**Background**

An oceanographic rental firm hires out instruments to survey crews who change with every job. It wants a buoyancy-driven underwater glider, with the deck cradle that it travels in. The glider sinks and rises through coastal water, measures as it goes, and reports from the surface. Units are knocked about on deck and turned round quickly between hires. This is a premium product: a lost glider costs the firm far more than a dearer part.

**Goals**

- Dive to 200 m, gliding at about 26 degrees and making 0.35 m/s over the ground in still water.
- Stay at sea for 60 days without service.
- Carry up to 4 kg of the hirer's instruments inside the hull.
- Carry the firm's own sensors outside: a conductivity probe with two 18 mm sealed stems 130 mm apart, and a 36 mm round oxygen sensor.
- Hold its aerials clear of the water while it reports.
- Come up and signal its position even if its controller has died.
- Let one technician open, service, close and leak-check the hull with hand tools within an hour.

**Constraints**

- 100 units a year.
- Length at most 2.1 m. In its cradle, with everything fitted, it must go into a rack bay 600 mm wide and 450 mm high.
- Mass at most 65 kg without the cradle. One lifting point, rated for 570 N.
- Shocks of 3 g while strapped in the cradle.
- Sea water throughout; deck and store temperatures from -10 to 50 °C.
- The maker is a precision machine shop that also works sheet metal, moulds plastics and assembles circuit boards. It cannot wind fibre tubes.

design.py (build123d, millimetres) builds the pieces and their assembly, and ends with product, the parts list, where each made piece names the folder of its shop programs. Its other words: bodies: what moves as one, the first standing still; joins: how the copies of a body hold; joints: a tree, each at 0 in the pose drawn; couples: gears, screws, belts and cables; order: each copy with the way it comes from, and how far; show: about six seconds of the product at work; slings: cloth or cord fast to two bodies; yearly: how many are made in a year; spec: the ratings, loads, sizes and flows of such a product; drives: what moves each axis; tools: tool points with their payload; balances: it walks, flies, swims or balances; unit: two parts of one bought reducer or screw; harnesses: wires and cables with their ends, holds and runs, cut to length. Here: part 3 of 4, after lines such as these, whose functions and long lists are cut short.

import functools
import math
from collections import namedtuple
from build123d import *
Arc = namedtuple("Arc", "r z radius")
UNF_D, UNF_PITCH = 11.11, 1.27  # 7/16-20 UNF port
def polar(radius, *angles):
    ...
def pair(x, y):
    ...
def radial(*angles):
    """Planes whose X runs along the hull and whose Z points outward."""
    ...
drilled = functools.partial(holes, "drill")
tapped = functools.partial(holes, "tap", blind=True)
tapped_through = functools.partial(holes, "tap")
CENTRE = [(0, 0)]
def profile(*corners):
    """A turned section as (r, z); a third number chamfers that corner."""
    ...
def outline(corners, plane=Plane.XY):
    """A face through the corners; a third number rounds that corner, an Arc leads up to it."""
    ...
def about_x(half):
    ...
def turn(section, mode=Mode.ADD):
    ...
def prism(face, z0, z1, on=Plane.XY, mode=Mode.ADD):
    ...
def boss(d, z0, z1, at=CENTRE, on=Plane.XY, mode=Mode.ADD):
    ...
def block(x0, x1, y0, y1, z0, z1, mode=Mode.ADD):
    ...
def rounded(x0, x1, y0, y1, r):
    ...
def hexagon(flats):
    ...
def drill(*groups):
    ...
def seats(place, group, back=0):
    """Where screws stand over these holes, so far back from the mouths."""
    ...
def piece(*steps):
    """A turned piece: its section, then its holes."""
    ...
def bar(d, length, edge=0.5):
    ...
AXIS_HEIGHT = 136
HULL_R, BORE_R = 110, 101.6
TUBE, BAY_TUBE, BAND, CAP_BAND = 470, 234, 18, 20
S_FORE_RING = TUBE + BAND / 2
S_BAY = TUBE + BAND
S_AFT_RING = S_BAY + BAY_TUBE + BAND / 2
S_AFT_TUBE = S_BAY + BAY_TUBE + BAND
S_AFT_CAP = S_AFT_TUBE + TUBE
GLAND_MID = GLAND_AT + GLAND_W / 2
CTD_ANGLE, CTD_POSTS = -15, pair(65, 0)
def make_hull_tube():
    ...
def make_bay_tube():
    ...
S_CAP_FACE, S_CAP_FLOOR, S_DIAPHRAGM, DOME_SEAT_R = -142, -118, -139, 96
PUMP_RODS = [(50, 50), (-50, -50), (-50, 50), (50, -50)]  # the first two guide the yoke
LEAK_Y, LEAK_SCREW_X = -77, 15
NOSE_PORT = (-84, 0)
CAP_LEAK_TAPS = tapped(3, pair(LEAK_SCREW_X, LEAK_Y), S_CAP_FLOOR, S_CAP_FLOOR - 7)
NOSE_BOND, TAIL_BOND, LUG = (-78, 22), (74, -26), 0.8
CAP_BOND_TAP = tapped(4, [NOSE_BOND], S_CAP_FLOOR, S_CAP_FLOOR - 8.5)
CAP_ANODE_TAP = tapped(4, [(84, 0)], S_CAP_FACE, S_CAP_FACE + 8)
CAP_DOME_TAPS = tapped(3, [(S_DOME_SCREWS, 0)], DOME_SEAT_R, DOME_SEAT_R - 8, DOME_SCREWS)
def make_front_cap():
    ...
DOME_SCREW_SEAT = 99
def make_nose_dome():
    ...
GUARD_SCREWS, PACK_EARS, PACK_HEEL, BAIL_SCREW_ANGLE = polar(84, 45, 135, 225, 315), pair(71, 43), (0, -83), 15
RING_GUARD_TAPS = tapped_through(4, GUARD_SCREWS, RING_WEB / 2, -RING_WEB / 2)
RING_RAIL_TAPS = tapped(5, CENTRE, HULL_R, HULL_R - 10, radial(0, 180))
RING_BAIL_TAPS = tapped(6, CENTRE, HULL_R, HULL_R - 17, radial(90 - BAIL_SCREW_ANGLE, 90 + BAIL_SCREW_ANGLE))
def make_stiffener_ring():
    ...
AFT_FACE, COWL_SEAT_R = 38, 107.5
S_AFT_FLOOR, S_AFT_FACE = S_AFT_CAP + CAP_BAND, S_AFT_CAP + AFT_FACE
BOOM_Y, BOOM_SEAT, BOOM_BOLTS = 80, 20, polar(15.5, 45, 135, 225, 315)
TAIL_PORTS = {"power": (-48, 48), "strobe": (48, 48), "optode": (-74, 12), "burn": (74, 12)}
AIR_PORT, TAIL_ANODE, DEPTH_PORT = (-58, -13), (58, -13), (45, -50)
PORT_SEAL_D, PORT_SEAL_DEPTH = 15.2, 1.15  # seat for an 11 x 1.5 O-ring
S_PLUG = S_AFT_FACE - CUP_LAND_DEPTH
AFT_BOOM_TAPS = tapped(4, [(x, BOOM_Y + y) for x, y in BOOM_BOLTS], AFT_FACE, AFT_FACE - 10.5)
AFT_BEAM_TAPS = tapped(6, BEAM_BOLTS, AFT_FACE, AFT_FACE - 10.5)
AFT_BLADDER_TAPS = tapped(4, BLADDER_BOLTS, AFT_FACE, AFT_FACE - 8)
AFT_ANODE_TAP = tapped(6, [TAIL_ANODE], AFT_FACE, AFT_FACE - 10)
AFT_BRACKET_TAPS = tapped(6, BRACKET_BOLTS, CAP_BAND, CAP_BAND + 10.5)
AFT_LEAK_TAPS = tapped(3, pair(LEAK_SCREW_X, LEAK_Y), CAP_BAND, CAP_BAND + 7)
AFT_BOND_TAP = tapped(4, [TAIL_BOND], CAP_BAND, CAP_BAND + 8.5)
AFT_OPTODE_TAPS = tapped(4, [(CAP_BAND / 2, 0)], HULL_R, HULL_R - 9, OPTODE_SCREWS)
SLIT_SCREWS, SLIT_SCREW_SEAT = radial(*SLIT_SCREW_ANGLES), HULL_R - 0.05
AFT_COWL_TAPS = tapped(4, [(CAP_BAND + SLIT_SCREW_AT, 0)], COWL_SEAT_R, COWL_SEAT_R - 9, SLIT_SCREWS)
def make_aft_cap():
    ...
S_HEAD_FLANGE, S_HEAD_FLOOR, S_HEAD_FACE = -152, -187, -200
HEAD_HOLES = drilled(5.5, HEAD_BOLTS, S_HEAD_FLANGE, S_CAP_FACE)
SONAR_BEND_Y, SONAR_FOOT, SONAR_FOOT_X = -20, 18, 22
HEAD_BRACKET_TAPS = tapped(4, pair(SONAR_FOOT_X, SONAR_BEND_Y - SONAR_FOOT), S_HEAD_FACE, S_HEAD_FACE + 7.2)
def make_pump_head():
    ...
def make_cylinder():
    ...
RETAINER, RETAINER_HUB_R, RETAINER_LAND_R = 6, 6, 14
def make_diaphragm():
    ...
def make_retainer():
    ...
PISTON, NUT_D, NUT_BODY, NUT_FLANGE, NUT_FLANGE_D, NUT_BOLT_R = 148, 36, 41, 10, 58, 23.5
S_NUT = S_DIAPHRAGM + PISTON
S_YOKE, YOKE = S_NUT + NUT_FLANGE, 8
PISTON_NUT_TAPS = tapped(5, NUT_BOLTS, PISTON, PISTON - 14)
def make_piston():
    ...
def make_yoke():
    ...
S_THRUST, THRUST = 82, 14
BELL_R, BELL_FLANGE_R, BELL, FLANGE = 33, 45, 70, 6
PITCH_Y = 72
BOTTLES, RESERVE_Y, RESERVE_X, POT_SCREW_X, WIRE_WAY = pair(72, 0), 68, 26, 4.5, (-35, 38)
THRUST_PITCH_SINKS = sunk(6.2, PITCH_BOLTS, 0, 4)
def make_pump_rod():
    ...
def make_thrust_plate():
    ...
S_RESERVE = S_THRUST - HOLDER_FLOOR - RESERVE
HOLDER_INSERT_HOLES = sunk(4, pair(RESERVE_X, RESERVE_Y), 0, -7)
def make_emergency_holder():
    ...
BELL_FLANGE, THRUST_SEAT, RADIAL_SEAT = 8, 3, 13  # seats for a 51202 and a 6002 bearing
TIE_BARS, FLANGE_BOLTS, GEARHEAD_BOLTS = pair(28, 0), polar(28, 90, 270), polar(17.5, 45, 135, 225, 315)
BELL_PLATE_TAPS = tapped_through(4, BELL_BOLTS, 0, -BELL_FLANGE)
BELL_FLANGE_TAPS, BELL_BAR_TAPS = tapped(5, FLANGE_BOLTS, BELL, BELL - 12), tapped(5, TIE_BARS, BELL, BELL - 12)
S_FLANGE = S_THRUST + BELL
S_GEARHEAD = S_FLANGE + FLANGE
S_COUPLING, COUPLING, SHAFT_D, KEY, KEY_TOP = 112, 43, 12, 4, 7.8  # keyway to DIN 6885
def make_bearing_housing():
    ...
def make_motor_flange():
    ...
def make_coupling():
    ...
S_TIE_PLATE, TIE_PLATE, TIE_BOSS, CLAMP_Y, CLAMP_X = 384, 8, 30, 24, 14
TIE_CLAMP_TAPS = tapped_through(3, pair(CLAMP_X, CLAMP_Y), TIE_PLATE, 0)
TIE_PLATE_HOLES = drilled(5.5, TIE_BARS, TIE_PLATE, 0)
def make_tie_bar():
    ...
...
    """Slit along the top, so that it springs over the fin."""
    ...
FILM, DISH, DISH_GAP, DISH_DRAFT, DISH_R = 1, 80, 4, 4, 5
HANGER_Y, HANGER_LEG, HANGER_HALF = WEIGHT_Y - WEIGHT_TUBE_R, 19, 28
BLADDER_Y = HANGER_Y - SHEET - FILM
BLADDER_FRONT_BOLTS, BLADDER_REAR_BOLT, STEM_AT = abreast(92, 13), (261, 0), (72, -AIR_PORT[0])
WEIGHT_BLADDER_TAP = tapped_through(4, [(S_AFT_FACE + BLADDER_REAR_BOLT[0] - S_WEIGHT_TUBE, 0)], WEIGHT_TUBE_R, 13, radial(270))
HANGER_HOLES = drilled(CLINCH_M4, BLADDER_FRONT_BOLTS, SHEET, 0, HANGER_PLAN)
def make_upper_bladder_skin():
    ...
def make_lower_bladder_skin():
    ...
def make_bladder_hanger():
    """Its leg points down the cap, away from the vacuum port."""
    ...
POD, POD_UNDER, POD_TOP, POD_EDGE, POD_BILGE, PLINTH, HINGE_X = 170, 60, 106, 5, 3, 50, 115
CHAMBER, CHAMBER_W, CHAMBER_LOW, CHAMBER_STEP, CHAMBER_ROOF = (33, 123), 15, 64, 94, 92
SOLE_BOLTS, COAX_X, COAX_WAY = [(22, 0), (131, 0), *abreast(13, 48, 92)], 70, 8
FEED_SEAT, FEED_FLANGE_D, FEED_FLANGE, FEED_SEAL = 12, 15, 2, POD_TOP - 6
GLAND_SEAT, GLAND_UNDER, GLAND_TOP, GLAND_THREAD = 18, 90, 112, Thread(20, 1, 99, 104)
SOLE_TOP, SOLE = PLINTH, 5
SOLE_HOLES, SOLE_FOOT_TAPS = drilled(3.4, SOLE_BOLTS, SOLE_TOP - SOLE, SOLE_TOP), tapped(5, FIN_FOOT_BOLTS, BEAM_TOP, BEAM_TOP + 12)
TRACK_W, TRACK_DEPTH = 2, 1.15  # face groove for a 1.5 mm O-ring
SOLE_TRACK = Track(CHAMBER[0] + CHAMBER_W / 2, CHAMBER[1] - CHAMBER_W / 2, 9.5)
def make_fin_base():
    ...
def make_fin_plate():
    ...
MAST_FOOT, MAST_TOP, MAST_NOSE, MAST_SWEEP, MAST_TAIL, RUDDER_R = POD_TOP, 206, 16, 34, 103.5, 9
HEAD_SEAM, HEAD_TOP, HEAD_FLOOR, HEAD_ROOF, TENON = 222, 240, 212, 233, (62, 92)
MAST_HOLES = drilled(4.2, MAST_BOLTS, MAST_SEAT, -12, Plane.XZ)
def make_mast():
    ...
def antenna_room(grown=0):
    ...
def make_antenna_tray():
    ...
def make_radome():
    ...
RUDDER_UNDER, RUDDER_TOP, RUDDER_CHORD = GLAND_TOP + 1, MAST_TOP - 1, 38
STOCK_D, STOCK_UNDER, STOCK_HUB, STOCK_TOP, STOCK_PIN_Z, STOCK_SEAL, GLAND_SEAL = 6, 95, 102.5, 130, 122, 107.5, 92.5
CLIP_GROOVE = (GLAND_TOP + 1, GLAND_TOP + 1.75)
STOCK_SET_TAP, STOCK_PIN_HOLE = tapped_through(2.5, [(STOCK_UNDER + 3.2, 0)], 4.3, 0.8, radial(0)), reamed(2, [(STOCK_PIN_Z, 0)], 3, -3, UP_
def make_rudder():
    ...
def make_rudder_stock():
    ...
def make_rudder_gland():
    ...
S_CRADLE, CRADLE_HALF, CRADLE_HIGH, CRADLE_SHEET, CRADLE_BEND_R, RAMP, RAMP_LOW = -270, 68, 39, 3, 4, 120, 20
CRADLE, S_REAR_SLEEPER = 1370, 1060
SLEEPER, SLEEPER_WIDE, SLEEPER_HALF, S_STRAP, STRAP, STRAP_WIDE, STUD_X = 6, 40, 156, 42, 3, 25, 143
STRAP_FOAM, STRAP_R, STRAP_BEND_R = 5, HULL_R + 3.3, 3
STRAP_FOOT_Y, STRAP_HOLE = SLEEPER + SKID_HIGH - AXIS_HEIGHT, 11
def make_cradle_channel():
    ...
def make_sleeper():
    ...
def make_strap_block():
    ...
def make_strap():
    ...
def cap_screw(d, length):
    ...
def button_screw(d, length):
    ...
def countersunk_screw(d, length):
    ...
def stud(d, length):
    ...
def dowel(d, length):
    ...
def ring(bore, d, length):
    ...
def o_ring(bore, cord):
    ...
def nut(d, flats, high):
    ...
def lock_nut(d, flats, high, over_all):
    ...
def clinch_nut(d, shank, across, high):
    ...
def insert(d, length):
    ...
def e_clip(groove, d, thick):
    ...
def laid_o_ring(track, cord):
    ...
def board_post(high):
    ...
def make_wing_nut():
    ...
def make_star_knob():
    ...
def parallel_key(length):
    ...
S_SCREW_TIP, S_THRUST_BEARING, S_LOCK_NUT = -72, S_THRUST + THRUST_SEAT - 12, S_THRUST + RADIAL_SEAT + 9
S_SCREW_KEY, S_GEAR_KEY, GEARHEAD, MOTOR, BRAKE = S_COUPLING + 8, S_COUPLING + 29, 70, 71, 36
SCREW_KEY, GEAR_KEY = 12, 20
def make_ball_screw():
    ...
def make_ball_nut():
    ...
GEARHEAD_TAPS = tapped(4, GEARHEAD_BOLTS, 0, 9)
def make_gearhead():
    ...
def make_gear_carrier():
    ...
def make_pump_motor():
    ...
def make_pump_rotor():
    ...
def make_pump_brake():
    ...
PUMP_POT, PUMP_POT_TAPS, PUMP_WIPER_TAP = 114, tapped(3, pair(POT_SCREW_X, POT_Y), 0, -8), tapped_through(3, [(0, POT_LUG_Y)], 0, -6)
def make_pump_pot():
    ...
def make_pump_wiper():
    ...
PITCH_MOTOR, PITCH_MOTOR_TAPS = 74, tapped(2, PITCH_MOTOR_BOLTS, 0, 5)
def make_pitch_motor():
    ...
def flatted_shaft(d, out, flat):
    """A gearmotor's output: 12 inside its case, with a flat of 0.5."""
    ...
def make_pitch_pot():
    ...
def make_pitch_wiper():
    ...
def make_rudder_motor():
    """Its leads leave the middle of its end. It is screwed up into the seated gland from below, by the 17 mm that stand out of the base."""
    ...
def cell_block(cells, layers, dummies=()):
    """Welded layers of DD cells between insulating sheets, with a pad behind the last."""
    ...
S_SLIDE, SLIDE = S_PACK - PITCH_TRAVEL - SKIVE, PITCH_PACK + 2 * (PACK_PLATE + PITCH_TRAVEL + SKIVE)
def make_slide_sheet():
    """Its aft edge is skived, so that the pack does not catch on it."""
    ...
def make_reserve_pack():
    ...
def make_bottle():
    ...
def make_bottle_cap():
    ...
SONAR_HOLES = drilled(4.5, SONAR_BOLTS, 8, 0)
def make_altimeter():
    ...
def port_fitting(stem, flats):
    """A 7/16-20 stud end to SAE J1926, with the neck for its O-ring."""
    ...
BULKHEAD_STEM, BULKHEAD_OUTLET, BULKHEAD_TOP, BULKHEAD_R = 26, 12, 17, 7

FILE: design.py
def make_bulkhead():
    with BuildPart() as part:
        extrude(hexagon(19), 6)
        boss(PORT_SEAL_D, 0, PORT_SEAL_DEPTH, mode=Mode.SUBTRACT)
        boss(UNF_D, -BULKHEAD_STEM, 2)
        turn(profile((0, 6), (BULKHEAD_R, 6), (BULKHEAD_R, BULKHEAD_TOP, 2), (0, BULKHEAD_TOP)))
    return part.part


def make_air_union():
    with BuildPart() as part:
        port_fitting(BULKHEAD_STEM, 17)
        boss(9, 6, 14)
        boss(2.5, -BULKHEAD_STEM, 14, mode=Mode.SUBTRACT)
    return part.part


def make_depth_sensor():
    with BuildPart() as part:
        port_fitting(12, 22)
        turn(profile((0, 6), (10.5, 6), (10.5, 42, 1), (0, 42)))
        boss(3, -12, 3, mode=Mode.SUBTRACT)
    return part.part


def make_penetrator():
    r = FEED_SEAT / 2 - 0.03
    return piece(profile((0, CHAMBER_ROOF + 2), (r, CHAMBER_ROOF + 2, 0.5), *seal_groove(r, FEED_SEAT, FEED_SEAL), (r, POD_TOP), (FEED_FLANGE_D / 2, POD_TOP),
                         (FEED_FLANGE_D / 2, POD_TOP + FEED_FLANGE), (0, POD_TOP + FEED_FLANGE)))


def make_antenna():
    """Potted solid, and bedded in epoxy once its leads are soldered: no air is left in the head."""
    with BuildPart() as part:
        prism(antenna_room(-0.2), HEAD_FLOOR, HEAD_ROOF - 0.2)
    return part.part


def anode(d, high, thread, stem):
    return piece(profile((0, -stem), (thread / 2, -stem), (thread / 2, 0), (d / 2, 0), (d / 2, high, 1), (0, high)))


CTD_SEAL_Z, CTD_STEM_Z, CTD_CELL_Z = 106, 85, 133


def make_ctd():
    with BuildPart() as part:
        prism(rounded(-96, 96, -21, 21, 8), HULL_R - 4, HULL_R + 3)
        boss(2 * HULL_R, -100, 100, on=Plane.YZ, mode=Mode.SUBTRACT)
        for x, _ in CTD_POSTS:
            prism(outline([(x - 24, HULL_R + 3), (x + 24, HULL_R + 3), (x + 13, CTD_CELL_Z + 12, 6), (x - 13, CTD_CELL_Z + 12, 6)]), -13, 13, Plane.XZ)
        boss(17, -65, 65, [(0, CTD_CELL_Z)], Plane.YZ)
        boss(9, -94, 94, [(0, CTD_CELL_Z)], Plane.YZ)
        boss(5, -94, 94, [(0, CTD_CELL_Z)], Plane.YZ, Mode.SUBTRACT)
        boss(17.94, CTD_SEAL_Z + SEAL_W / 2, HULL_R + 1, CTD_POSTS)
        boss(18 - 2 * SEAL_DEPTH, BORE_R, HULL_R, CTD_POSTS)
        boss(17.94, BORE_R + 0.5, CTD_SEAL_Z - SEAL_W / 2, CTD_POSTS)
        boss(16, CTD_STEM_Z, BORE_R + 0.5, CTD_POSTS)
    return part.part


def boxed_unit(long, wide, high, taps):
    with BuildPart() as part:
        extrude(rounded(-long / 2, long / 2, -wide / 2, wide / 2, 3), high)
        drill(taps)
    return part.part


MODEM, COMPASS, AIR_PUMP, VALVE = (130, 70, 22), (42, 34, 13), (58, 26, 30), (44, 22, 24)
MODEM_TAPS, COMPASS_TAPS, ARGOS_TAPS, UNIT_TAPS, CATALYST_TAP = [tapped(3, at, 0, 7) for at in (MODEM_BOLTS, COMPASS_BOLTS, ARGOS_BOLTS, UNIT_BOLTS, CENTRE)]


def make_air_pump():
    long, wide, high = AIR_PUMP
    with BuildPart() as part:
        extrude(rounded(-long / 2, 0, -wide / 2, wide / 2, 3), high)
        block(-4, 18, -8, 8, 0, 12)
        boss(wide - 2, -1, long / 2, [(0, high / 2)], Plane.YZ)
        drill(UNIT_TAPS)
    return part.part


STEM_Z, STEM_SPOUT = 6.5, 10


def make_bladder_stem():
    with BuildPart() as part:
        boss(20, 0, 1.5)
        boss(9, 0, STEM_Z + 4.5)
        boss(7, -STEM_SPOUT, 0, [(0, STEM_Z)], Plane.YZ)
        boss(3, 0, STEM_Z + 2, mode=Mode.SUBTRACT)
        boss(2.5, -STEM_SPOUT, 0, [(0, STEM_Z)], Plane.YZ, Mode.SUBTRACT)
    return part.part


RELEASE_NOSE, RELEASE_GROOVE, RELEASE_CLIP, BURN_WIRE = 8, 15, 1.5, 20


def make_burn_wire():
    return piece(bar(BURN_D, BURN_WIRE, 0.1))


def make_burn_wire_holder():
    r, tip, root = RELEASE_SEAT / 2 - 0.1, BURN_AT - BURN_BARE / 2, BURN_AT - BURN_WIRE / 2
    return piece(profile((0, -RELEASE_NOSE), (r, -RELEASE_NOSE, 1.5), (r, -RELEASE_CLIP), (RELEASE_GROOVE / 2, -RELEASE_CLIP), (RELEASE_GROOVE / 2, 0.1), (r, 0.1),
                         (r, SPRING_SEAT + 0.2), (r + 1.1, SPRING_SEAT + 0.2), (r + 1.1, SPRING_SEAT + 4, 0.5), (4, SPRING_SEAT + 4), (4, tip, 2),
                         (BURN_D / 2, tip), (BURN_D / 2, root), (0, root)))


def make_burn_wire_anchor():
    tip, root, face = BURN_AT + BURN_BARE / 2, BURN_AT + BURN_WIRE / 2, SPRING_SEAT + SPRING
    with BuildPart() as part:
        turn(profile((0, tip), (4, tip, 2), (4, face), (3, face), (3, face + 10, 0.6), (0, face + 10)))
        prism(hexagon(10), face - 4, face)
        boss(BURN_D, tip, root, mode=Mode.SUBTRACT)
    return part.part


POWER_SOCKET = 30


def make_power_socket():
    with BuildPart() as part:
        extrude(outline(about_x([(0, 13, 2), (18, 13, 2), (POWER_SOCKET, 8, 1)])), 16)
        drill(drilled(3.3, POWER_BOLTS, 16, 0))
        boss(8, POWER_SOCKET - 14, POWER_SOCKET, [(0, 8)], Plane.YZ, Mode.SUBTRACT)
    return part.part


def make_power_plug():
    return piece(profile((0, -13), (4, -13, 1), (4, 0), (7, 0, 0.5), (7, 34), (8, 34), (8, 46, 2), (0, 46)))


def make_strobe():
    return piece(profile((0, -10), (2.5, -10), (2.5, 0), (15, 0, 1), (15, 18), (0, 18)))


def make_strobe_lens():
    return piece([(0, 0), (14, 0), (14, 14), Arc(0, 28, 14)])


OPTODE_AHEAD, OPTODE_BEHIND = 66, 14


def make_optode():
    return piece(profile((0, -OPTODE_AHEAD), (OPTODE_D / 2, -OPTODE_AHEAD, 5), (OPTODE_D / 2, OPTODE_BEHIND, 2), (0, OPTODE_BEHIND)))


TAB_W, TAB_AT, TAB_HIGH = 4.8, 8, 10


def make_bond_tab():
    with BuildPart() as part:
        boss(8, 0, LUG)
        prism(outline([(0, 0), (0, LUG), (LUG / 2 - TAB_AT, LUG, LUG), (LUG / 2 - TAB_AT, TAB_HIGH), (-LUG / 2 - TAB_AT, TAB_HIGH), (-LUG / 2 - TAB_AT, 0, 2 * LUG)]),
              -TAB_W / 2, TAB_W / 2, Plane.YZ)
        drill(drilled(4.3, CENTRE, LUG, 0))
    return part.part


def make_grommet():
    return piece(profile((8.5, -2, 0.5), (14, -2, 0.5), (14, 0), (11, 0), (11, SHEET), (14, SHEET), (14, SHEET + 2, 0.5), (8.5, SHEET + 2, 0.5)))


SOCKET_MOUTH, SOCKET_BACK = 4, 14


def panel_socket(s):
    with BuildPart() as part:
        block(-s.wide / 2, s.wide / 2, -s.high / 2, s.high / 2, -SOCKET_MOUTH, SOCKET_BACK)
        block(-s.wide / 2 - 2, s.wide / 2 + 2, -s.high / 2 - 1, s.high / 2 + 1, -1.5, 0)
        for side in (1, -1):
            edge = side * s.wide / 2
            prism(outline([(edge, SHEET + 0.1), (edge + side * 0.6, SHEET + 0.1), (edge, SHEET + 4)]), -2, 2, Plane.XZ)
            block(*sorted((edge - side * 0.8, edge - side * 1.6)), -s.high / 2, s.high / 2, 0, SOCKET_BACK - 2, Mode.SUBTRACT)
            block(*sorted((edge, edge - side * 1.6)), -s.high / 2, s.high / 2, 0, 0.5, Mode.SUBTRACT)
    return part.part


def make_strap_liner():
    with BuildPart() as part:
        prism(ring_sector(STRAP_R - STRAP_FOAM, STRAP_R, 30, 150), -STRAP_WIDE / 2, STRAP_WIDE / 2)
    return part.part


def make_edge_trim():
    with BuildPart() as part:
        prism(rounded(-3, 3, -9, 1.6, 1.2), RAMP + 5, CRADLE, Plane.YZ)
        block(0, CRADLE, -CRADLE_SHEET / 2, CRADLE_SHEET / 2, -9, 0, Mode.SUBTRACT)
    return part.part


# ---------------------------------------------------------------- places
HULL = Plane((0, 0, AXIS_HEIGHT), x_dir=(-1, 0, 0), z_dir=(0, 1, 0)).location
FLIP, TURN = Rot(180, 0, 0), Rot(0, 180, 0)
FORE, AFT, UP, DOWN, PORT, STARBOARD = [0, -1, 0], [0, 1, 0], [0, 0, 1], [0, 0, -1], [1, 0, 0], [-1, 0, 0]


def at(s, x=0, y=0):
    return HULL * Pos(x, y, s)


def plan(s, x=0, y=0):
    return Pos(-x, s, AXIS_HEIGHT + y) * Rot(0, 0, 90)


def point(s, x=0, y=0):
    return [-x, s, AXIS_HEIGHT + y]


def outward(angle):
    x, y = polar(1, angle)[0]
    return [-x, 0, y]


AT_RINGS, AT_AFT_CAP, AT_TRAY, AT_FIN = [at(S_FORE_RING) * TURN, at(S_AFT_RING)], at(S_AFT_CAP), plan(S_TRAY, 0, TRAY_Y), plan(S_FIN)
AT_SONAR_BRACKET = HULL * Plane((0, SONAR_BEND_Y, S_HEAD_FACE), x_dir=(0, 1, 0), z_dir=(0, 0, -1)).location
AT_SONAR = AT_SONAR_BRACKET * SONAR_PLANE.offset(SHEET).location
AT_CTD, AT_SCIENCE = at(S_BAY_MID) * radial(CTD_ANGLE)[0].location, plan(S_BAY_MID, 0, SCIENCE_Y)
AT_RAILS = [HULL * Plane((side * HULL_R, 0, S_RAIL), x_dir=(0, 0, -side), z_dir=(side, 0, 0)).location for side in (1, -1)]

AT_RAIL_BOLTS = [place * Pos(way * x, 0) for place, way in zip(AT_RAILS, RAIL_AFT.values()) for x in (RAIL_FORE_BOLT, RAIL_AFT_BOLT)]
AT_HINGE, AT_WEIGHT_TUBE = AT_FIN * Pos(HINGE_X, 0, 0), at(S_WEIGHT_TUBE, 0, WEIGHT_Y)
AT_BLADDER, AT_HANGER = plan(S_AFT_FACE, 0, BLADDER_Y) * FLIP, plan(S_AFT_FACE, 0, HANGER_Y) * TURN
AT_STEM = AT_BLADDER * Pos(*STEM_AT, -FILM) * FLIP
AT_AIR_PUMP, AT_VALVE, AT_CATALYST = [AT_TRAY * Pos(*place) * FLIP for place in (AIR_PUMP_AT, VALVE_AT, CATALYST_AT)]
AT_MODEM, AT_COMPASS = [AT_TRAY * Pos(x, 0, SHEET) for x in (MODEM_X, COMPASS_X)]
AT_COMMS = AT_TRAY * Pos(COMMS_X, 0, SHEET + LOW_POST)
AT_ARGOS = AT_COMMS * Pos(*ARGOS_AT, PCB)
AT_BULKHEADS = [at(S_CAP_FACE, *NOSE_PORT) * FLIP * Rot(0, 0, 30), *[at(S_AFT_FACE, *port) for port in TAIL_PORTS.values()]]
AT_DEPTH_SENSOR, AT_AIR_UNION = at(S_AFT_FLOOR, *DEPTH_PORT) * FLIP, at(S_AFT_FACE, *AIR_PORT)
AT_STACKS = [place * Rot(0, 0, steps * WEIGHT_PITCH)  # forward: to port and on top; aft: to starboard
             for place, turns in ((at(S_FORE_GUARD + SHEET), (-3, 8)), (at(S_AFT_GUARD) * TURN, (-2,))) for steps in turns]
AT_STACK_STUDS = [seat for place in AT_STACKS for seat in seats(place, SECTOR_HOLES)]
AT_PITCH_SPACERS, AT_AFT_SPACERS = [at(S_PACK + PACK_PLATE, *p) for p in PITCH_SPACERS], [at(S_AFT_PACK + PACK_PLATE, *p) for p in AFT_SPACERS]
AT_GUARD_SCREWS = [seats(place, RING_GUARD_TAPS, SHEET) for place in AT_RINGS]
AT_LEAK_SCREWS = seats(HULL, CAP_LEAK_TAPS) + seats(AT_AFT_CAP, AFT_LEAK_TAPS)
AT_LOW_POSTS, AT_HIGH_POSTS = seats(AT_SCIENCE, SCIENCE_POST_HOLES) + seats(AT_TRAY, TRAY_COMMS_HOLES), seats(AT_TRAY, TRAY_MAIN_HOLES)
AT_LIPS = [seat for lip in SCIENCE_LIP_HOLES for seat in seats(AT_SCIENCE, lip)]
AT_BLADDER_SCREWS = seats(AT_HANGER, HANGER_HOLES, 2 * FILM) + seats(AT_WEIGHT_TUBE, WEIGHT_BLADDER_TAP, SHEET + 2 * FILM)
AT_CLINCH_NUTS = seats(AT_TRAY, TRAY_CLINCH_HOLES) + [
    seat * FLIP for seat in seats(AT_HANGER, HANGER_HOLES, -SHEET) + seats(AT_SONAR, SONAR_HOLES, -SONAR_HOLES.depth - SHEET)]
LEAK_SPACER, DECK = 3, -AXIS_HEIGHT
S_HULL_SEALS = (GLAND_MID, TUBE - GLAND_MID, S_BAY + GLAND_MID, S_BAY + BAY_TUBE - GLAND_MID, S_AFT_TUBE + GLAND_MID, S_AFT_CAP - GLAND_MID)

if __name__ == "__main__":
    tube, stiffener, pump_rod, tie_bar, pitch_spacer, aft_spacer = make_hull_tube(), make_stiffener_ring(), make_pump_rod(), make_tie_bar(), make_pitch_spacer(), make_aft_spacer()
    aft_plate, pack_post, sector, saddle, bail_foot, collar = make_aft_pack_plate(), make_pack_post(), make_sector_weight(), make_saddle_washer(), make_bail_foot(), make_rod_collar()
    wing, leak_board, sleeper, strap_block, trim = make_wing(), make_leak_board(), make_sleeper(), make_strap_block(), make_edge_trim()
    bottle, bottle_cap, bulkhead, rail_bush = make_bottle(), make_bottle_cap(), make_bulkhead(), make_rail_bush()
    assembly = Compound(children=[
        HULL * make_front_cap(),  # Front cap-1
        *[at(s) * tube for s in (0, S_AFT_TUBE)],  # Hull tube
        at(S_BAY) * make_bay_tube(),  # Bay tube-1
        *[place * stiffener for place in AT_RINGS],  # Stiffener ring
        AT_AFT_CAP * make_aft_cap(),  # Aft cap-1
        *[at(s) * o_ring(196.44, 3.53) for s in S_HULL_SEALS],  # Hull seal
        HULL * make_nose_dome(),  # Nose dome-1
        *[place * button_screw(3, 10) for place in seats(HULL, CAP_DOME_TAPS, DOME_SCREW_SEAT - DOME_SEAT_R)],  # Dome screw
        AT_SONAR_BRACKET * make_altimeter_bracket(),  # Altimeter bracket-1
        *[place * cap_screw(4, 8) for place in seats(HULL, HEAD_BRACKET_TAPS, SHEET)],  # Altimeter bracket screw
        AT_SONAR * make_altimeter(),  # Altimeter-1
        *[place * cap_screw(4, 14) for place in seats(AT_SONAR, SONAR_HOLES)],  # Altimeter screw
        *[place * bulkhead for place in AT_BULKHEADS],  # Bulkhead connector
        *[place * Pos(0, 0, PORT_SEAL_DEPTH / 2) * o_ring(11, 1.5) for place in (*AT_BULKHEADS, at(S_PLUG) * FLIP)],  # Port seal
        *[place * Pos(0, 0, -1) * o_ring(8.92, 1.83) for place in (AT_AIR_UNION, AT_DEPTH_SENSOR)],  # Fitting seal
        *[place * stud(5, 8) for place in seats(AT_RINGS[0], RING_RAIL_TAPS)],  # Blanking screw
        seats(HULL, CAP_ANODE_TAP)[0] * anode(12.7, 12.7, 4, 6),  # Nose anode-1
        seats(AT_AFT_CAP, AFT_ANODE_TAP)[0] * anode(19.1, 25.4, 6, 8),  # Tail anode-1
        at(S_DIAPHRAGM) * make_cylinder(),  # Cylinder-1
        HULL * make_pump_head(),  # Pump head-1
        *[place * cap_screw(5, 20) for place in seats(HULL, HEAD_HOLES)],  # Head screw
        at(S_DIAPHRAGM) * make_diaphragm(),  # Diaphragm-1
        at(S_DIAPHRAGM) * make_retainer(),  # Retainer-1
        at(S_DIAPHRAGM - RETAINER) * FLIP * countersunk_screw(6, 20),  # Retainer screw-1
        at(S_DIAPHRAGM) * make_piston(),  # Piston-1
        at(S_NUT) * make_ball_nut(),  # Ball nut-1
        HULL * make_ball_screw(),  # Ball screw-1
        at(S_YOKE) * make_yoke(),  # Yoke-1
        *[place * cap_screw(5, 30) for place in seats(at(S_DIAPHRAGM), PISTON_NUT_TAPS, NUT_FLANGE + YOKE)],  # Yoke screw
        *[at(S_YOKE - 4, *p) * ring(12.06, 16, 16) for p in PUMP_RODS[:2]],  # Yoke bush
        *[at(S_CAP_FLOOR, *p) * pump_rod for p in PUMP_RODS],  # Pump rod
        *[at(S_FRAME, *p) * ring(8.4, 16, 1.6) for p in PUMP_RODS],  # Pump rod washer
        *[at(S_FRAME + 1.6, *p) * nut(8, 13, 6.8) for p in PUMP_RODS],  # Pump rod nut
        at(S_THRUST) * make_thrust_plate(),  # Thrust plate-1
        at(S_THRUST) * make_bearing_housing(),  # Bearing housing-1
        *[place * cap_screw(4, 20) for place in seats(at(S_THRUST), BELL_PLATE_TAPS, THRUST)],  # Housing screw
        at(S_THRUST_BEARING) * ring(15, 31.6, 8.45),  # Thrust bearing shaft ring-1
        at(S_THRUST_BEARING + 8.5) * ring(17, 32, 3.5),  # Thrust bearing housing ring-1
        at(S_THRUST + RADIAL_SEAT) * ring(15, 20.4, 9),  # Screw bearing inner-1
        at(S_THRUST + RADIAL_SEAT) * ring(20.5, 32, 9),  # Screw bearing outer-1
        at(S_LOCK_NUT) * piece(profile((7.5, 0), (10, 0), (12.5, 1.5), (12.5, 5), (7.5, 5))),  # Lock nut-1
        at(S_SCREW_KEY) * parallel_key(SCREW_KEY),  # Screw key-1
        at(S_GEAR_KEY) * parallel_key(GEAR_KEY),  # Gearhead key-1
        at(S_COUPLING) * make_coupling(),  # Coupling-1
        at(S_FLANGE) * make_motor_flange(),  # Motor flange-1
        *[place * cap_screw(5, 16) for place in seats(at(S_THRUST), BELL_FLANGE_TAPS, FLANGE)],  # Flange screw
        *[place * cap_screw(4, 14) for place in seats(at(S_GEARHEAD), GEARHEAD_TAPS, FLANGE + 2)],  # Gearhead screw
        at(S_GEARHEAD) * make_gearhead(),  # Pump gearhead-1
        at(S_GEARHEAD) * make_gear_carrier(),  # Pump gear carrier-1
        at(S_GEARHEAD + GEARHEAD) * make_pump_motor(),  # Pump motor-1
        at(S_GEARHEAD + GEARHEAD) * make_pump_rotor(),  # Pump rotor-1
        at(S_GEARHEAD + GEARHEAD + MOTOR) * make_pump_brake(),  # Pump brake-1
        at(S_THRUST) * make_pump_pot(),  # Pump potentiometer-1
        at(S_YOKE) * make_pump_wiper(),  # Pump wiper-1
        seats(at(S_YOKE), PUMP_WIPER_TAP, YOKE)[0] * cap_screw(3, 14),  # Wiper screw-1
        *[place * cap_screw(3, 20) for group in (PUMP_POT_TAPS, HOLDER_INSERT_HOLES) for place in seats(at(S_THRUST), group, THRUST)],  # Plate screw
        *[at(S_GEARHEAD, *p) * tie_bar for p in TIE_BARS],  # Tie bar
        *[place * stud(5, 25) for place in seats(at(S_THRUST), BELL_BAR_TAPS, 15)],  # Tie bar stud
        at(S_TIE_PLATE) * make_tie_plate(),  # Tie plate-1
        *[place * cap_screw(5, 16) for place in seats(at(S_TIE_PLATE), TIE_PLATE_HOLES)],  # Tie plate screw
        at(S_TIE_PLATE + TIE_PLATE, 0, CLAMP_Y) * make_harness_clamp(),  # Harness clamp-1
        *[place * cap_screw(3, 10) for place in seats(at(S_TIE_PLATE), TIE_CLAMP_TAPS, 3)],  # Harness clamp screw
        at(S_THRUST) * make_emergency_holder(),  # Emergency holder-1
        *[place * insert(3, 6) for place in seats(at(S_THRUST), HOLDER_INSERT_HOLES)],  # Holder insert
        at(S_RESERVE) * make_reserve_pack(),  # Emergency battery-1
        *[at(S_THRUST, *p) * bottle for p in BOTTLES],  # Ballast bottle
        *[at(S_THRUST + 3, *p) * bottle_cap for p in BOTTLES],  # Bottle cap
        at(S_FRAME) * make_pitch_frame(),  # Pitch frame-1
        *[place * cap_screw(3, 16) for place in seats(at(S_FRAME), FRAME_FRONT_TAPS, THRUST - THRUST_PITCH_SINKS.depth)],  # Frame screw
        at(S_FRAME + FRAME) * make_pitch_motor_plate(),  # Pitch motor plate-1
        *[place * cap_screw(3, 10) for place in seats(at(S_FRAME), FRAME_REAR_TAPS, MOTOR_PLATE)],  # Motor plate screw
        at(S_PITCH_MOTOR, 0, PITCH_Y) * make_pitch_motor(),  # Pitch motor-1
        at(S_PITCH_MOTOR, 0, PITCH_Y) * flatted_shaft(4, 15, 9),  # Pitch motor shaft-1
        *[place * cap_screw(2, 8) for place in seats(at(S_PITCH_MOTOR, 0, PITCH_Y), PITCH_MOTOR_TAPS, MOTOR_PLATE)],  # Pitch motor screw
        at(S_FRAME, 0, PITCH_Y) * make_lead_screw(),  # Lead screw-1
        seats(at(S_FRAME, 0, PITCH_Y), LEAD_SET_TAP, -0.5)[0] * stud(3, 4),  # Hub set screw-1
        at(S_FRAME, 0, PITCH_Y) * ring(5, 8.5, 5),  # Pitch bearing inner-1
        at(S_FRAME, 0, PITCH_Y) * ring(8.6, 16, 5),  # Pitch bearing outer-1
        at(S_FRAME, 0, PITCH_Y) * FLIP * lock_nut(5, 8, 4.7, 6.2),  # Pitch bearing nut-1
        at(S_PACK - CARRIAGE) * make_carriage(),  # Carriage-1
        at(S_FRAME) * make_pitch_pot(),  # Pitch potentiometer-1
        at(S_PACK - CARRIAGE / 2) * make_pitch_wiper(),  # Pitch wiper-1
        *[place * cap_screw(2.5, 6) for place in seats(at(S_FRAME), FRAME_POT_TAPS, 2)],  # Potentiometer screw
        at(S_PACK) * make_pitch_front_plate(),  # Pitch front plate-1
        at(S_PACK + PACK_PLATE) * cell_block(PITCH_CELLS, 2),  # Pitch battery-1
        at(S_PACK + PACK_PLATE + PITCH_PACK) * make_pitch_rear_plate(),  # Pitch rear plate-1
        *[place * pitch_spacer for place in AT_PITCH_SPACERS],  # Pitch spacer
        *[seats(place, end, PACK_PLATE)[0] * button_screw(4, 16) for end in spacer_taps(PITCH_PACK) for place in AT_PITCH_SPACERS],  # Pitch pack screw
        at(S_PACK + PACK_PLATE, 0, PACK_SCREW_Y) * ring(5.3, 10, PACK_WASHER),  # Carriage washer-1
        at(S_PACK + PACK_PLATE + PACK_WASHER, 0, PACK_SCREW_Y) * make_carriage_screw(),  # Carriage screw-1
        at(S_SLIDE) * make_slide_sheet(),  # Slide sheet-1
        at(S_FORE_GUARD) * make_fore_guard_plate(),  # Fore guard plate-1
        at(S_AFT_GUARD) * make_aft_guard_plate(),  # Aft guard plate-1
        *[seat * Pos(0, 0, 0 if k else LUG) * button_screw(4, 10) for row in AT_GUARD_SCREWS for k, seat in enumerate(row)],  # Guard screw
        at(S_FORE_GUARD) * TURN * Pos(*GUARD_SCREWS[0]) * make_bond_tab(),  # Bond tab-1
        *[place * button_screw(4, 8) for place in seats(HULL, CAP_BOND_TAP, LUG) + seats(AT_AFT_CAP, AFT_BOND_TAP, LUG)],  # Bond screw
        at(S_FORE_GUARD, *SIGNAL_SOCKET[:2]) * panel_socket(SIGNAL_SOCKET),  # Signal socket-1
        at(S_FORE_GUARD, *PUMP_SOCKET[:2]) * panel_socket(PUMP_SOCKET),  # Power receptacle-1
        at(S_FORE_GUARD, *BATTERY_SOCKET[:2]) * panel_socket(BATTERY_SOCKET),  # Battery receptacle-1
        at(S_AFT_GUARD, 0, GUARD_WAY_Y) * make_grommet(),  # Grommet-1
        at(S_FORE_GUARD + SHEET) * make_guide_tube(),  # Guide tube-1
        *[place * Pos(0, 0, k * SECTOR) * sector for place in AT_STACKS for k in range(STACK)],  # Sector weight
        *[place * Pos(0, 0, 10) * stud(5, 100) for place in AT_STACK_STUDS],  # Sector stud
        *[place * face * lock_nut(5, 8, 4.7, 6.2) for face in (Pos(0, 0, SHEET), Pos(0, 0, -STACK * SECTOR) * FLIP) for place in AT_STACK_STUDS],  # Sector nut
        AT_SCIENCE * make_science_tray(),  # Science tray-1
        *[place * Pos(0, 0, SHEET) * button_screw(3, 6) for place in AT_LIPS],  # Science tray screw
        AT_SCIENCE * Pos(0, 0, SHEET + LOW_POST) * make_science_board(),  # Science board-1
        AT_CTD * make_ctd(),  # CTD probe-1
        *[AT_CTD * Pos(*p, CTD_SEAL_Z) * o_ring(15.5, 1.5) for p in CTD_POSTS],  # Probe seal
        *[AT_CTD * Pos(*p) * saddle for p in CTD_POSTS],  # Saddle washer
        *[AT_CTD * Pos(*p, SADDLE_Z) * FLIP * nut(16, 24, 8) for p in CTD_POSTS],  # Probe nut
        plan(S_BAY_MID) * make_bail(),  # Lifting bail-1
        *[place * bail_foot for place in AT_RINGS],  # Bail foot
        *[seat * button_screw(6, 20) for place in AT_RINGS for seat in seats(place, RING_BAIL_TAPS, FOOT)],  # Bail screw
        *[at(s) * aft_plate for s in (S_AFT_PACK, S_AFT_PACK + PACK_PLATE + AFT_PACK)],  # Aft pack plate
        at(S_AFT_PACK + PACK_PLATE) * cell_block(AFT_CELLS, 3, AFT_DUMMIES),  # Aft battery-1
        *[place * aft_spacer for place in AT_AFT_SPACERS],  # Aft spacer
        *[seats(place, end, PACK_PLATE)[0] * button_screw(4, 16) for end in spacer_taps(AFT_PACK) for place in AT_AFT_SPACERS],  # Aft pack screw
        at(S_AFT_GUARD + SHEET + 9, *PACK_HEEL) * stud(6, 20),  # Heel stud-1
        at(S_AFT_GUARD + SHEET, *PACK_HEEL) * make_heel_post(),  # Heel post-1
        *[at(S_AFT_GUARD + SHEET, *p) * pack_post for p in PACK_EARS],  # Pack post
        *[at(S_AFT_PACK + PACK_PLATE, *p) * ring(6.4, 12, 1.6) for p in PACK_EARS],  # Pack washer
        *[at(S_AFT_PACK + PACK_PLATE + 1.6, *p) * cap_screw(6, 45) for p in PACK_EARS],  # Pack bolt
        AT_TRAY * make_tray(),  # Tray-1
        plan(S_AFT_FLOOR) * make_tray_bracket(),  # Tray bracket-1
        *[place * cap_screw(6, 35) for place in seats(AT_AFT_CAP, AFT_BRACKET_TAPS, BRACKET)],  # Bracket screw
        *[place * button_screw(4, 10) for place in seats(AT_TRAY, TRAY_BRACKET_HOLES)],  # Tray screw
        *[place * clinch_nut(4, CLINCH_M4, 7.9, 2) for place in AT_CLINCH_NUTS],  # Clinch nut
        *[place * Pos(0, 0, -SHEET) * FLIP * clinch_nut(3, CLINCH_M3, 6.3, 1.5) for place in AT_LIPS + AT_LOW_POSTS + AT_HIGH_POSTS],  # Small clinch nut
        plan(S_TRAY + FRONT_BLOCK_X) * make_front_rod_block(),  # Front rod block-1
        plan(S_TRAY + REAR_BLOCK_X) * make_rear_rod_block(),  # Rear rod block-1
        *[place * FLIP * button_screw(4, 30) for place in seats(AT_TRAY, TRAY_CLINCH_HOLES, -SHEET - TRAY_Y - BLOCK_UNDER)],  # Block screw
        at(S_ROD) * make_tie_rod(),  # Tie rod-1
        at(S_ROD) * make_rod_stud(),  # Rod stud-1
        at(S_ROD + ROD - ROD_WASHER) * ring(12.2, 18, ROD_WASHER),  # Rod washer-1
        at(S_ROD + ROD) * make_rod_head(),  # Rod head-1
        *[at(s) * collar for s in COLLARS],  # Rod collar
        *[at(s, -6) * Rot(0, 90, 0) * dowel(PIN_D, 12) for s in END_PINS],  # Rod pin
        *[at(s, -9) * Rot(0, 90, 0) * dowel(PIN_D, 18) for s in COLLARS],  # Collar pin
        at(S_PLUG) * make_vacuum_plug(),  # Vacuum plug-1
        *[place * board_post(LOW_POST) for place in AT_LOW_POSTS],  # Low post
        *[place * board_post(HIGH_POST) for place in AT_HIGH_POSTS],  # High post
        AT_TRAY * Pos(MAIN_X, 0, SHEET + HIGH_POST) * make_main_board(),  # Main board-1
        AT_COMMS * make_comms_board(),  # Comms board-1
        AT_ARGOS * boxed_unit(*ARGOS, ARGOS_TAPS),  # Argos transmitter-1
        *[place * button_screw(3, 6) for place in seats(AT_ARGOS, ARGOS_TAPS, PCB)],  # Argos screw
        *[place * Pos(0, 0, high + PCB) * button_screw(3, 6) for posts, high in ((AT_LOW_POSTS, LOW_POST), (AT_HIGH_POSTS, HIGH_POST)) for place in posts],  # Board screw
        *[place * Pos(0, LEAK_Y, LEAK_SPACER) * leak_board for place in (at(S_CAP_FLOOR), at(S_AFT_FLOOR) * TURN)],  # Leak board
        *[place * ring(3.2, 6, LEAK_SPACER) for place in AT_LEAK_SCREWS],  # Leak board spacer
        *[place * Pos(0, 0, LEAK_SPACER + PCB) * button_screw(3, 10) for place in AT_LEAK_SCREWS],  # Leak board screw
        AT_MODEM * boxed_unit(*MODEM, MODEM_TAPS),  # Satellite modem-1
        AT_COMPASS * boxed_unit(*COMPASS, COMPASS_TAPS),  # Attitude sensor-1
        AT_AIR_PUMP * make_air_pump(),  # Air pump-1
        AT_VALVE * boxed_unit(*VALVE, UNIT_TAPS),  # Air valve-1
        AT_CATALYST * piece(bar(18, 30, 1), CATALYST_TAP),  # Catalyst-1
        *[place * button_screw(3, 8) for group in (TRAY_TOP_UNITS, TRAY_UNDER_UNITS) for place in seats(AT_TRAY, group)],  # Unit screw
        AT_DEPTH_SENSOR * make_depth_sensor(),  # Pressure transducer-1
        AT_AIR_UNION * make_air_union(),  # Air union-1
        AT_RAILS[0] * make_wing_rail("starboard"),  # Wing rail-1
        AT_RAILS[1] * make_wing_rail("port"),  # Port wing rail-1
        *[place * rail_bush for place in AT_RAIL_BOLTS[1::2]],  # Rail bush
        *[place * Pos(0, 0, RAIL_SEAT) * cap_screw(5, 16) for place in AT_RAIL_BOLTS],  # Rail screw
        *[place * wing for place in (plan(S_RAIL, HULL_R, -WING / 2), plan(S_RAIL, -HULL_R, WING / 2) * FLIP)],  # Wing
        *[seat * button_screw(4, 25) for place, group in zip(AT_RAILS, RAIL_WING_HOLES.values()) for seat in seats(place, group)],  # Wing screw
        at(S_AFT_FACE, 0, BOOM_Y) * make_boom(),  # Boom-1
        *[at(S_AFT_FACE + z, 0, BOOM_Y) * o_ring(17.5, 1.5) for z in BOOM_SEALS],  # Boom seal
        *[place * cap_screw(4, 14) for place in seats(AT_AFT_CAP, AFT_BOOM_TAPS, BOOM_FLANGE)],  # Boom screw
        plan(S_AFT_FACE) * make_tail_beam(),  # Tail beam-1
        *[place * cap_screw(6, 20) for place in seats(AT_AFT_CAP, AFT_BEAM_TAPS, BEAM_FOOT)],  # Beam screw
        AT_WEIGHT_TUBE * make_weight_tube(),  # Weight tube-1
        *[place * cap_screw(4, 14) for place in seats(AT_WEIGHT_TUBE, WEIGHT_TUBE_TAPS, BEAM_TOP - BEAM_UNDER)],  # Weight tube screw
        at(S_DROP - SPRING, 0, WEIGHT_Y) * make_weight_spring(),  # Weight spring-1
        at(S_DROP, 0, WEIGHT_Y) * make_drop_weight(),  # Drop weight-1
        AT_WEIGHT_TUBE * make_burn_wire_holder(),  # Burn wire holder-1
        AT_WEIGHT_TUBE * Pos(0, 0, BURN_AT - BURN_WIRE / 2) * make_burn_wire(),  # Burn wire-1
        AT_WEIGHT_TUBE * make_burn_wire_anchor(),  # Burn wire anchor-1
        AT_WEIGHT_TUBE * Pos(0, 0, -RELEASE_CLIP) * e_clip(RELEASE_GROOVE, 29, RELEASE_CLIP),  # Release clip-1
        plan(S_POWER, 0, BEAM_TOP) * make_power_socket(),  # Power socket-1
        *[place * button_screw(3, 25) for place in seats(plan(S_AFT_FACE), BEAM_POWER_TAPS, 16)],  # Power socket screw
        at(S_POWER + POWER_SOCKET, 0, POWER_Y) * make_power_plug(),  # Power plug-1
        AT_HANGER * make_bladder_hanger(),  # Bladder hanger-1
        *[place * button_screw(4, 8) for place in seats(AT_AFT_CAP, AFT_BLADDER_TAPS, SHEET)],  # Hanger screw
        AT_BLADDER * Pos(0, 0, -FILM) * make_upper_bladder_skin(),  # Upper bladder skin-1
        AT_BLADDER * make_lower_bladder_skin(),  # Lower bladder skin-1
        AT_STEM * make_bladder_stem(),  # Bladder stem-1
        *[place * ring(4.3, 9, 0.8) for place in AT_BLADDER_SCREWS],  # Bladder washer
        *[place * Pos(0, 0, 0.8) * button_screw(4, 10) for place in AT_BLADDER_SCREWS],  # Bladder screw
        at(S_STROBE) * make_strobe_mount(),  # Strobe mount-1
        seats(at(S_STROBE), STROBE_SET_TAP, -1)[0] * stud(4, 8),  # Strobe set screw-1
        plan(S_STROBE, 0, STROBE_Y) * make_strobe(),  # Strobe-1

        plan(S_STROBE, 0, STROBE_Y + 18) * make_strobe_lens(),  # Strobe lens-1
        at(S_AFT_CAP + CAP_BAND / 2) * make_optode_bracket(),  # Optode bracket-1
        *[place * button_screw(4, 12) for place in seats(AT_AFT_CAP, AFT_OPTODE_TAPS, OPTODE_FOOT)],  # Optode bracket screw
        seats(at(S_AFT_CAP + CAP_BAND / 2), OPTODE_INSERT_HOLE)[0] * FLIP * ring(4, 5.66, 8),  # Optode insert-1
        seats(at(S_AFT_CAP + CAP_BAND / 2), OPTODE_INSERT_HOLE, -1)[0] * stud(4, 8),  # Optode set screw-1
        at(S_AFT_CAP + CAP_BAND / 2, *OPTODE_AT[0]) * make_optode(),  # Optode-1
        at(S_AFT_FLOOR) * make_cowling(),  # Cowling-1
        *[place * cap_screw(4, 6) for place in seats(AT_WEIGHT_TUBE, WEIGHT_COWL_TAPS, COWL_TAB + COWL_WALL - WEIGHT_TUBE_R)],  # Cowling screw
        *[place * button_screw(4, 10) for place in seats(AT_AFT_CAP, AFT_COWL_TAPS, SLIT_SCREW_SEAT - COWL_SEAT_R)],  # Cowling front screw
        AT_FIN * make_fin_base(),  # Fin base-1
        AT_FIN * Pos(0, 0, SOLE_TOP - TRACK_DEPTH / 2) * laid_o_ring(SOLE_TRACK, 1.5),  # Fin plate seal-1
        AT_FIN * make_fin_plate(),  # Fin plate-1
        *[place * button_screw(3, 12) for place in seats(AT_FIN, SOLE_HOLES)],  # Fin plate screw
        *[place * button_screw(5, 20) for place in seats(AT_FIN, SOLE_FOOT_TAPS, BEAM_TOP - BEAM_UNDER)],  # Fin foot screw
        AT_FIN * Pos(COAX_X, 0, 0) * make_penetrator(),  # Aerial penetrator-1
        AT_FIN * Pos(COAX_X, 0, FEED_SEAL) * o_ring(9.5, 1.5),  # Penetrator seal-1
        AT_FIN * make_mast(),  # Mast-1
        *[place * button_screw(4, 16) for place in seats(AT_FIN, MAST_HOLES)],  # Mast screw
        AT_FIN * make_antenna_tray(),  # Antenna tray-1
        AT_FIN * make_antenna(),  # Antenna-1
        AT_FIN * make_radome(),  # Radome-1
        AT_HINGE * make_rudder_gland(),  # Rudder gland-1
        AT_HINGE * Pos(0, 0, GLAND_SEAL) * o_ring(15.5, 1.5),  # Gland seal-1
        AT_HINGE * Pos(0, 0, GLAND_UNDER) * FLIP * make_rudder_motor(),  # Rudder motor-1
        AT_HINGE * Pos(0, 0, GLAND_UNDER) * FLIP * flatted_shaft(3, 11, 6),  # Rudder motor shaft-1
        AT_HINGE * make_rudder_stock(),  # Rudder stock-1
        seats(AT_HINGE, STOCK_SET_TAP, -0.3)[0] * stud(2.5, 3),  # Stock set screw-1
        AT_HINGE * Pos(0, 0, STOCK_SEAL) * o_ring(4.3, 1),  # Stock seal-1
        AT_HINGE * Pos(0, 0, GLAND_TOP) * ring(6.2, 11, 1),  # Stock washer-1
        AT_HINGE * Pos(0, 0, CLIP_GROOVE[1]) * TURN * e_clip(5, 11, 0.7),  # Stock clip-1
        AT_HINGE * make_rudder(),  # Rudder-1
        AT_HINGE * Pos(0, 8, STOCK_PIN_Z) * Rot(90, 0, 0) * dowel(2, 16),  # Rudder pin-1
        AT_HINGE * Pos(0, 0, RUDDER_TOP - 10) * dowel(4, 14),  # Rudder pivot-1
        AT_HINGE * Pos(0, 0, MAST_TOP) * ring(4.08, 6, 4),  # Pivot bush-1
        plan(S_CRADLE, 0, DECK + SLEEPER) * make_cradle_channel(),  # Cradle channel-1
        *[plan(s, 0, DECK) * sleeper for s in (S_STRAP, S_REAR_SLEEPER)],  # Sleeper
        *[plan(S_STRAP, *p) * strap_block for p in pair(STUD_X, DECK + SLEEPER)],  # Strap block
        *[plan(S_CRADLE, *p) * trim for p in pair(CRADLE_HALF - CRADLE_SHEET / 2, DECK + SLEEPER + CRADLE_HIGH)],  # Edge trim
        *[plan(S_STRAP, *p) * stud(10, 40) for p in pair(STUD_X, DECK + SLEEPER + 41)],  # Strap stud
        at(S_STRAP) * make_strap(),  # Strap-1
        at(S_STRAP) * make_strap_liner(),  # Strap liner-1
        plan(S_STRAP, STUD_X, STRAP_FOOT_Y + STRAP) * make_star_knob(),  # Star knob-1
        plan(S_STRAP, -STUD_X, STRAP_FOOT_Y + STRAP) * make_wing_nut(),  # Wing nut-1
    ])

# ---------------------------------------------------------------- product
ALLOY, SHEET_ALLOY, STAINLESS, ACETAL = "aluminium 6061-T6", "aluminium 5052-H32", "stainless steel 316", "acetal (POM)"
# The tubes' wall is sized for wound carbon-epoxy of 50 GPa or more: they buckle above 140 bar, and shrink by 43 cm3 at 200 m, where the sea gives back 49.
# Their turned ends are sealed with epoxy. Tubes of phenolic serve for tank trials only, to 50 m and with 1.0 kg more ballast.
LAMINATE = "phenolic laminate"
YELLOW, BLACK, CRADLE_YELLOW, BRIGHT, STEEL = "#f4e21c paint", "#15171b paint", "#c2bb72 paint", "aluminium", "stainless steel"
ANODISED, BLACK_PLASTIC, WHITE_PLASTIC, YELLOW_PLASTIC = "black anodised", "black plastic", "white plastic", "#f4e21c plastic"
MADE = {
    "Front cap": (ALLOY, ANODISED), "Aft cap": (ALLOY, ANODISED), "Stiffener ring": (ALLOY, ANODISED),
    "Nose dome": ("ABS", "#15171b plastic"), "Altimeter bracket": (STAINLESS, STEEL), "Cylinder": (ALLOY, ANODISED),
    "Pump head": (ALLOY, ANODISED), "Diaphragm": ("rubber NBR", "black rubber"), "Retainer": (ALLOY, ANODISED), "Piston": (ALLOY, BRIGHT),
    "Yoke": (ALLOY, BRIGHT), "Pump rod": (STAINLESS, STEEL), "Thrust plate": (ALLOY, BRIGHT), "Bearing housing": (ALLOY, BRIGHT),
    "Coupling": ("steel C45", "blackened steel"), "Motor flange": (ALLOY, BRIGHT), "Tie bar": (ALLOY, BRIGHT), "Tie plate": (ALLOY, BRIGHT),
    "Harness clamp": ("PA12", BLACK_PLASTIC), "Emergency holder": ("PA12", BLACK_PLASTIC), "Pitch frame": (ALLOY, BRIGHT), "Pitch motor plate": (ALLOY, BRIGHT),
    "Lead screw": ("stainless steel 303", STEEL), "Carriage": ("phosphor bronze", "bronze"), "Pitch front plate": (LAMINATE, BLACK_PLASTIC),
    "Pitch rear plate": (LAMINATE, BLACK_PLASTIC), "Pitch spacer": (ALLOY, BRIGHT), "Fore guard plate": (SHEET_ALLOY, BRIGHT),
    "Aft guard plate": (SHEET_ALLOY, BRIGHT), "Guide tube": (ALLOY, BRIGHT), "Sector weight": (STAINLESS, STEEL), "Heel post": (ALLOY, BRIGHT),
    "Science tray": (SHEET_ALLOY, BRIGHT), "Saddle washer": ("PA12", BLACK_PLASTIC), "Lifting bail": (STAINLESS, BLACK), "Bail foot": (STAINLESS, BLACK),
    "Aft pack plate": (LAMINATE, BLACK_PLASTIC), "Aft spacer": (ALLOY, BRIGHT), "Pack post": (ALLOY, BRIGHT), "Tray": (SHEET_ALLOY, BRIGHT),
    "Tray bracket": (ALLOY, BRIGHT), "Front rod block": (ACETAL, WHITE_PLASTIC), "Rear rod block": (ACETAL, WHITE_PLASTIC), "Tie rod": (STAINLESS, STEEL),
    "Rod stud": (STAINLESS, STEEL), "Rod head": (STAINLESS, STEEL), "Rod collar": (STAINLESS, STEEL), "Vacuum plug": ("titanium grade 2", STEEL),
    "Wing rail": (ACETAL, BLACK_PLASTIC), "Port wing rail": (ACETAL, BLACK_PLASTIC), "Rail bush": (STAINLESS, STEEL), "Carriage screw": (STAINLESS, STEEL),
    "Wing": (LAMINATE, YELLOW), "Boom": ("titanium grade 2", STEEL), "Tail beam": (ALLOY, ANODISED),
    "Weight tube": (ALLOY, ANODISED), "Weight spring": ("stainless steel 304", STEEL), "Drop weight": (STAINLESS, STEEL),
    "Bladder hanger": (SHEET_ALLOY, ANODISED), "Upper bladder skin": ("PVC", BLACK_PLASTIC), "Lower bladder skin": ("PVC", BLACK_PLASTIC),
    "Strobe mount": (ACETAL, BLACK_PLASTIC), "Optode bracket": ("PA12", BLACK_PLASTIC), "Cowling": ("PP", YELLOW_PLASTIC),
    "Fin base": (ACETAL, YELLOW_PLASTIC), "Fin plate": (ACETAL, YELLOW_PLASTIC),
    "Mast": ("PA12", YELLOW), "Antenna tray": ("PA12", BLACK), "Radome": ("PA12", BLACK),
    "Rudder gland": ("phosphor bronze", "bronze"), "Rudder stock": (STAINLESS, STEEL), "Rudder": ("PA12", YELLOW),
    "Cradle channel": (SHEET_ALLOY, CRADLE_YELLOW), "Sleeper": (ALLOY, CRADLE_YELLOW), "Strap block": (ALLOY, CRADLE_YELLOW), "Strap": (STAINLESS, BLACK),
    **{name: ("FR4", "green plastic") for name in ("Main board", "Comms board", "Science board", "Leak board")}}
# Screws, studs and plain nuts go in with threadlocker, which also keeps the sea out of the aluminium threads; all but the cradle's knob and wing nut.
STANDARD = {
    "ISO4762 M2x8": ["Pitch motor screw"], "ISO4762 M2.5x6": ["Potentiometer screw"], "ISO4762 M4x6": ["Cowling screw"],
    "ISO4762 M3x10": ["Harness clamp screw", "Motor plate screw"], "ISO7380 M3x12": ["Fin plate screw"], "ISO4762 M3x14": ["Wiper screw"],
    "ISO4762 M3x16": ["Frame screw"], "ISO4762 M3x20": ["Plate screw"], "ISO7380 M3x25": ["Power socket screw"], "ISO4762 M4x8": ["Altimeter bracket screw"],
    "ISO4762 M4x14": ["Gearhead screw", "Boom screw", "Weight tube screw", "Altimeter screw"],
    "ISO4762 M4x20": ["Housing screw"], "ISO4762 M5x16": ["Flange screw", "Tie plate screw", "Rail screw"],
    "ISO4762 M5x20": ["Head screw"], "ISO4762 M5x30": ["Yoke screw"], "ISO4762 M6x20": ["Beam screw"], "ISO4762 M6x35": ["Bracket screw"],
    "ISO4762 M6x45": ["Pack bolt"], "ISO7380 M3x6": ["Science tray screw", "Board screw", "Argos screw"], "ISO7380 M3x8": ["Unit screw"],
    "ISO7380 M3x10": ["Leak board screw", "Dome screw"], "ISO7380 M4x8": ["Hanger screw", "Bond screw"],
    "ISO7380 M4x10": ["Guard screw", "Tray screw", "Bladder screw", "Cowling front screw"],
    "ISO7380 M4x12": ["Optode bracket screw"], "ISO7380 M4x16": ["Pitch pack screw", "Aft pack screw", "Mast screw"], "ISO7380 M4x25": ["Wing screw"],
    "ISO7380 M4x30": ["Block screw"], "ISO7380 M5x20": ["Fin foot screw"], "ISO7380 M6x20": ["Bail screw"], "ISO10642 M6x20": ["Retainer screw"],
    "ISO4026 M2.5x3": ["Stock set screw"], "ISO4026 M3x4": ["Hub set screw"], "ISO4026 M4x8": ["Optode set screw", "Strobe set screw"],
    "ROD M5x25": ["Tie bar stud"], "ROD M5x100": ["Sector stud"], "ROD M6x20": ["Heel stud"], "ROD M10x40": ["Strap stud"], "DIN6799 5": ["Stock clip"],
    "ISO2338 4x14": ["Rudder pivot"], "ISO7040 M5": ["Pitch bearing nut", "Sector nut"], "ISO4032 M8": ["Pump rod nut"], "ISO4035 M16x1.5": ["Probe nut"],
    "DIN315 M10": ["Wing nut"], "ISO7089 M4": ["Bladder washer"], "ISO7089 M5": ["Carriage washer"], "ISO7089 M6": ["Pack washer"], "ISO7089 M8": ["Pump rod washer"],
    "CLINCH M3": ["Small clinch nut"], "CLINCH M4": ["Clinch nut"], "INSERT M3x6": ["Holder insert"],
    "BEARING 6002": ["Screw bearing inner", "Screw bearing outer"], "BEARING 625": ["Pitch bearing inner", "Pitch bearing outer"],
    "ORING 196.44x3.53": ["Hull seal"], "ORING 11x1.5": ["Port seal"], "ORING 15.5x1.5": ["Probe seal", "Gland seal"], "ORING 17.5x1.5": ["Boom seal"],
    "ORING 4.3x1": ["Stock seal"], "ORING 8.92x1.83": ["Fitting seal"], "ORING 9.5x1.5": ["Penetrator seal"]}


def female(*groups):
    return [{"male": False, "d": h.d, "pitch": h.pitch, "from": list(mouth), "to": list(mouth + way * h.depth)} for h in groups for mouth, way in h.at]


def male(d, pitch, start, end, where=CENTRE):
    return [{"male": True, "d": d, "pitch": pitch, "from": [x, y, start], "to": [x, y, end]} for x, y in where]


def unit(name, finish, grams, threads=None, **more):
    return {"bought": name, "finish": finish, "grams": grams, **({"threads": threads} if threads else {}), **more}


PUMP_DRIVE = "Maxon RE 35 DC motor 15 V 90 W with GP 42 C planetary gearbox 156:1 and spring-applied holding brake 0.4 N m"
BALL_SCREW, THRUST_BEARING = "ball screw 20 x 5 with flange nut and machined end", "thrust ball bearing 51202"
PITCH_DRIVE, RUDDER_DRIVE = "DC motor 22 mm 15 V 6 W with 53:1 gearhead", "DC motor 13 mm 15 V 0.75 W with 1119:1 gearhead and encoder, 57 long, axial leads"
PUMP_GAUGE, PITCH_GAUGE, STROBE = "linear potentiometer 10k, 88 mm", "slide potentiometer 10k, 60 mm", "potted LED strobe 15 V 2 W"
BOTTLE, RELEASE = "ballast bottle 60 mL of steel shot, with cap", "burn wire release 15 V 1 A, potted, with return electrode"
UNITS = {
    **{name: unit(f"wound carbon-epoxy tube 220 x 8.4 x {length}, 50 GPa, finished to drawing and coated yellow", YELLOW_PLASTIC, grams)
       for name, length, grams in (("Hull tube", TUBE, 4065), ("Bay tube", BAY_TUBE, 2015))},
    "Pump gearhead": unit(PUMP_DRIVE, STEEL, 300, female(GEARHEAD_TAPS)), "Pump gear carrier": unit(PUMP_DRIVE, STEEL, 160),
    "Pump motor": unit(PUMP_DRIVE, "blackened steel", 260), "Pump rotor": unit(PUMP_DRIVE, "copper", 80), "Pump brake": unit(PUMP_DRIVE, BRIGHT, 70),
    "Ball screw": unit(BALL_SCREW, STEEL, 400, male(15, 1, S_LOCK_NUT - 0.5, S_COUPLING - 0.3)), "Ball nut": unit(BALL_SCREW, STEEL, 380),
    "Thrust bearing shaft ring": unit(THRUST_BEARING, STEEL, 29), "Thrust bearing housing ring": unit(THRUST_BEARING, STEEL, 15),
    "Lock nut": unit("bearing lock nut KM2 M15x1", STEEL, 10, female(tapped_through(15, CENTRE, 0, 5, pitch=1))),
    "Screw key": unit("parallel key DIN 6885 A 4x4x12", STEEL, 1.4), "Gearhead key": unit("parallel key DIN 6885 A 4x4x20", STEEL, 2.4),
    "Yoke bush": unit("sintered bronze bush 12x16x16", "bronze", 10, material="sintered bronze"),
    "Pump potentiometer": unit(PUMP_GAUGE, "blue plastic", 55, female(PUMP_POT_TAPS)), "Pump wiper": unit(PUMP_GAUGE, BLACK_PLASTIC, 3, female(PUMP_WIPER_TAP)),
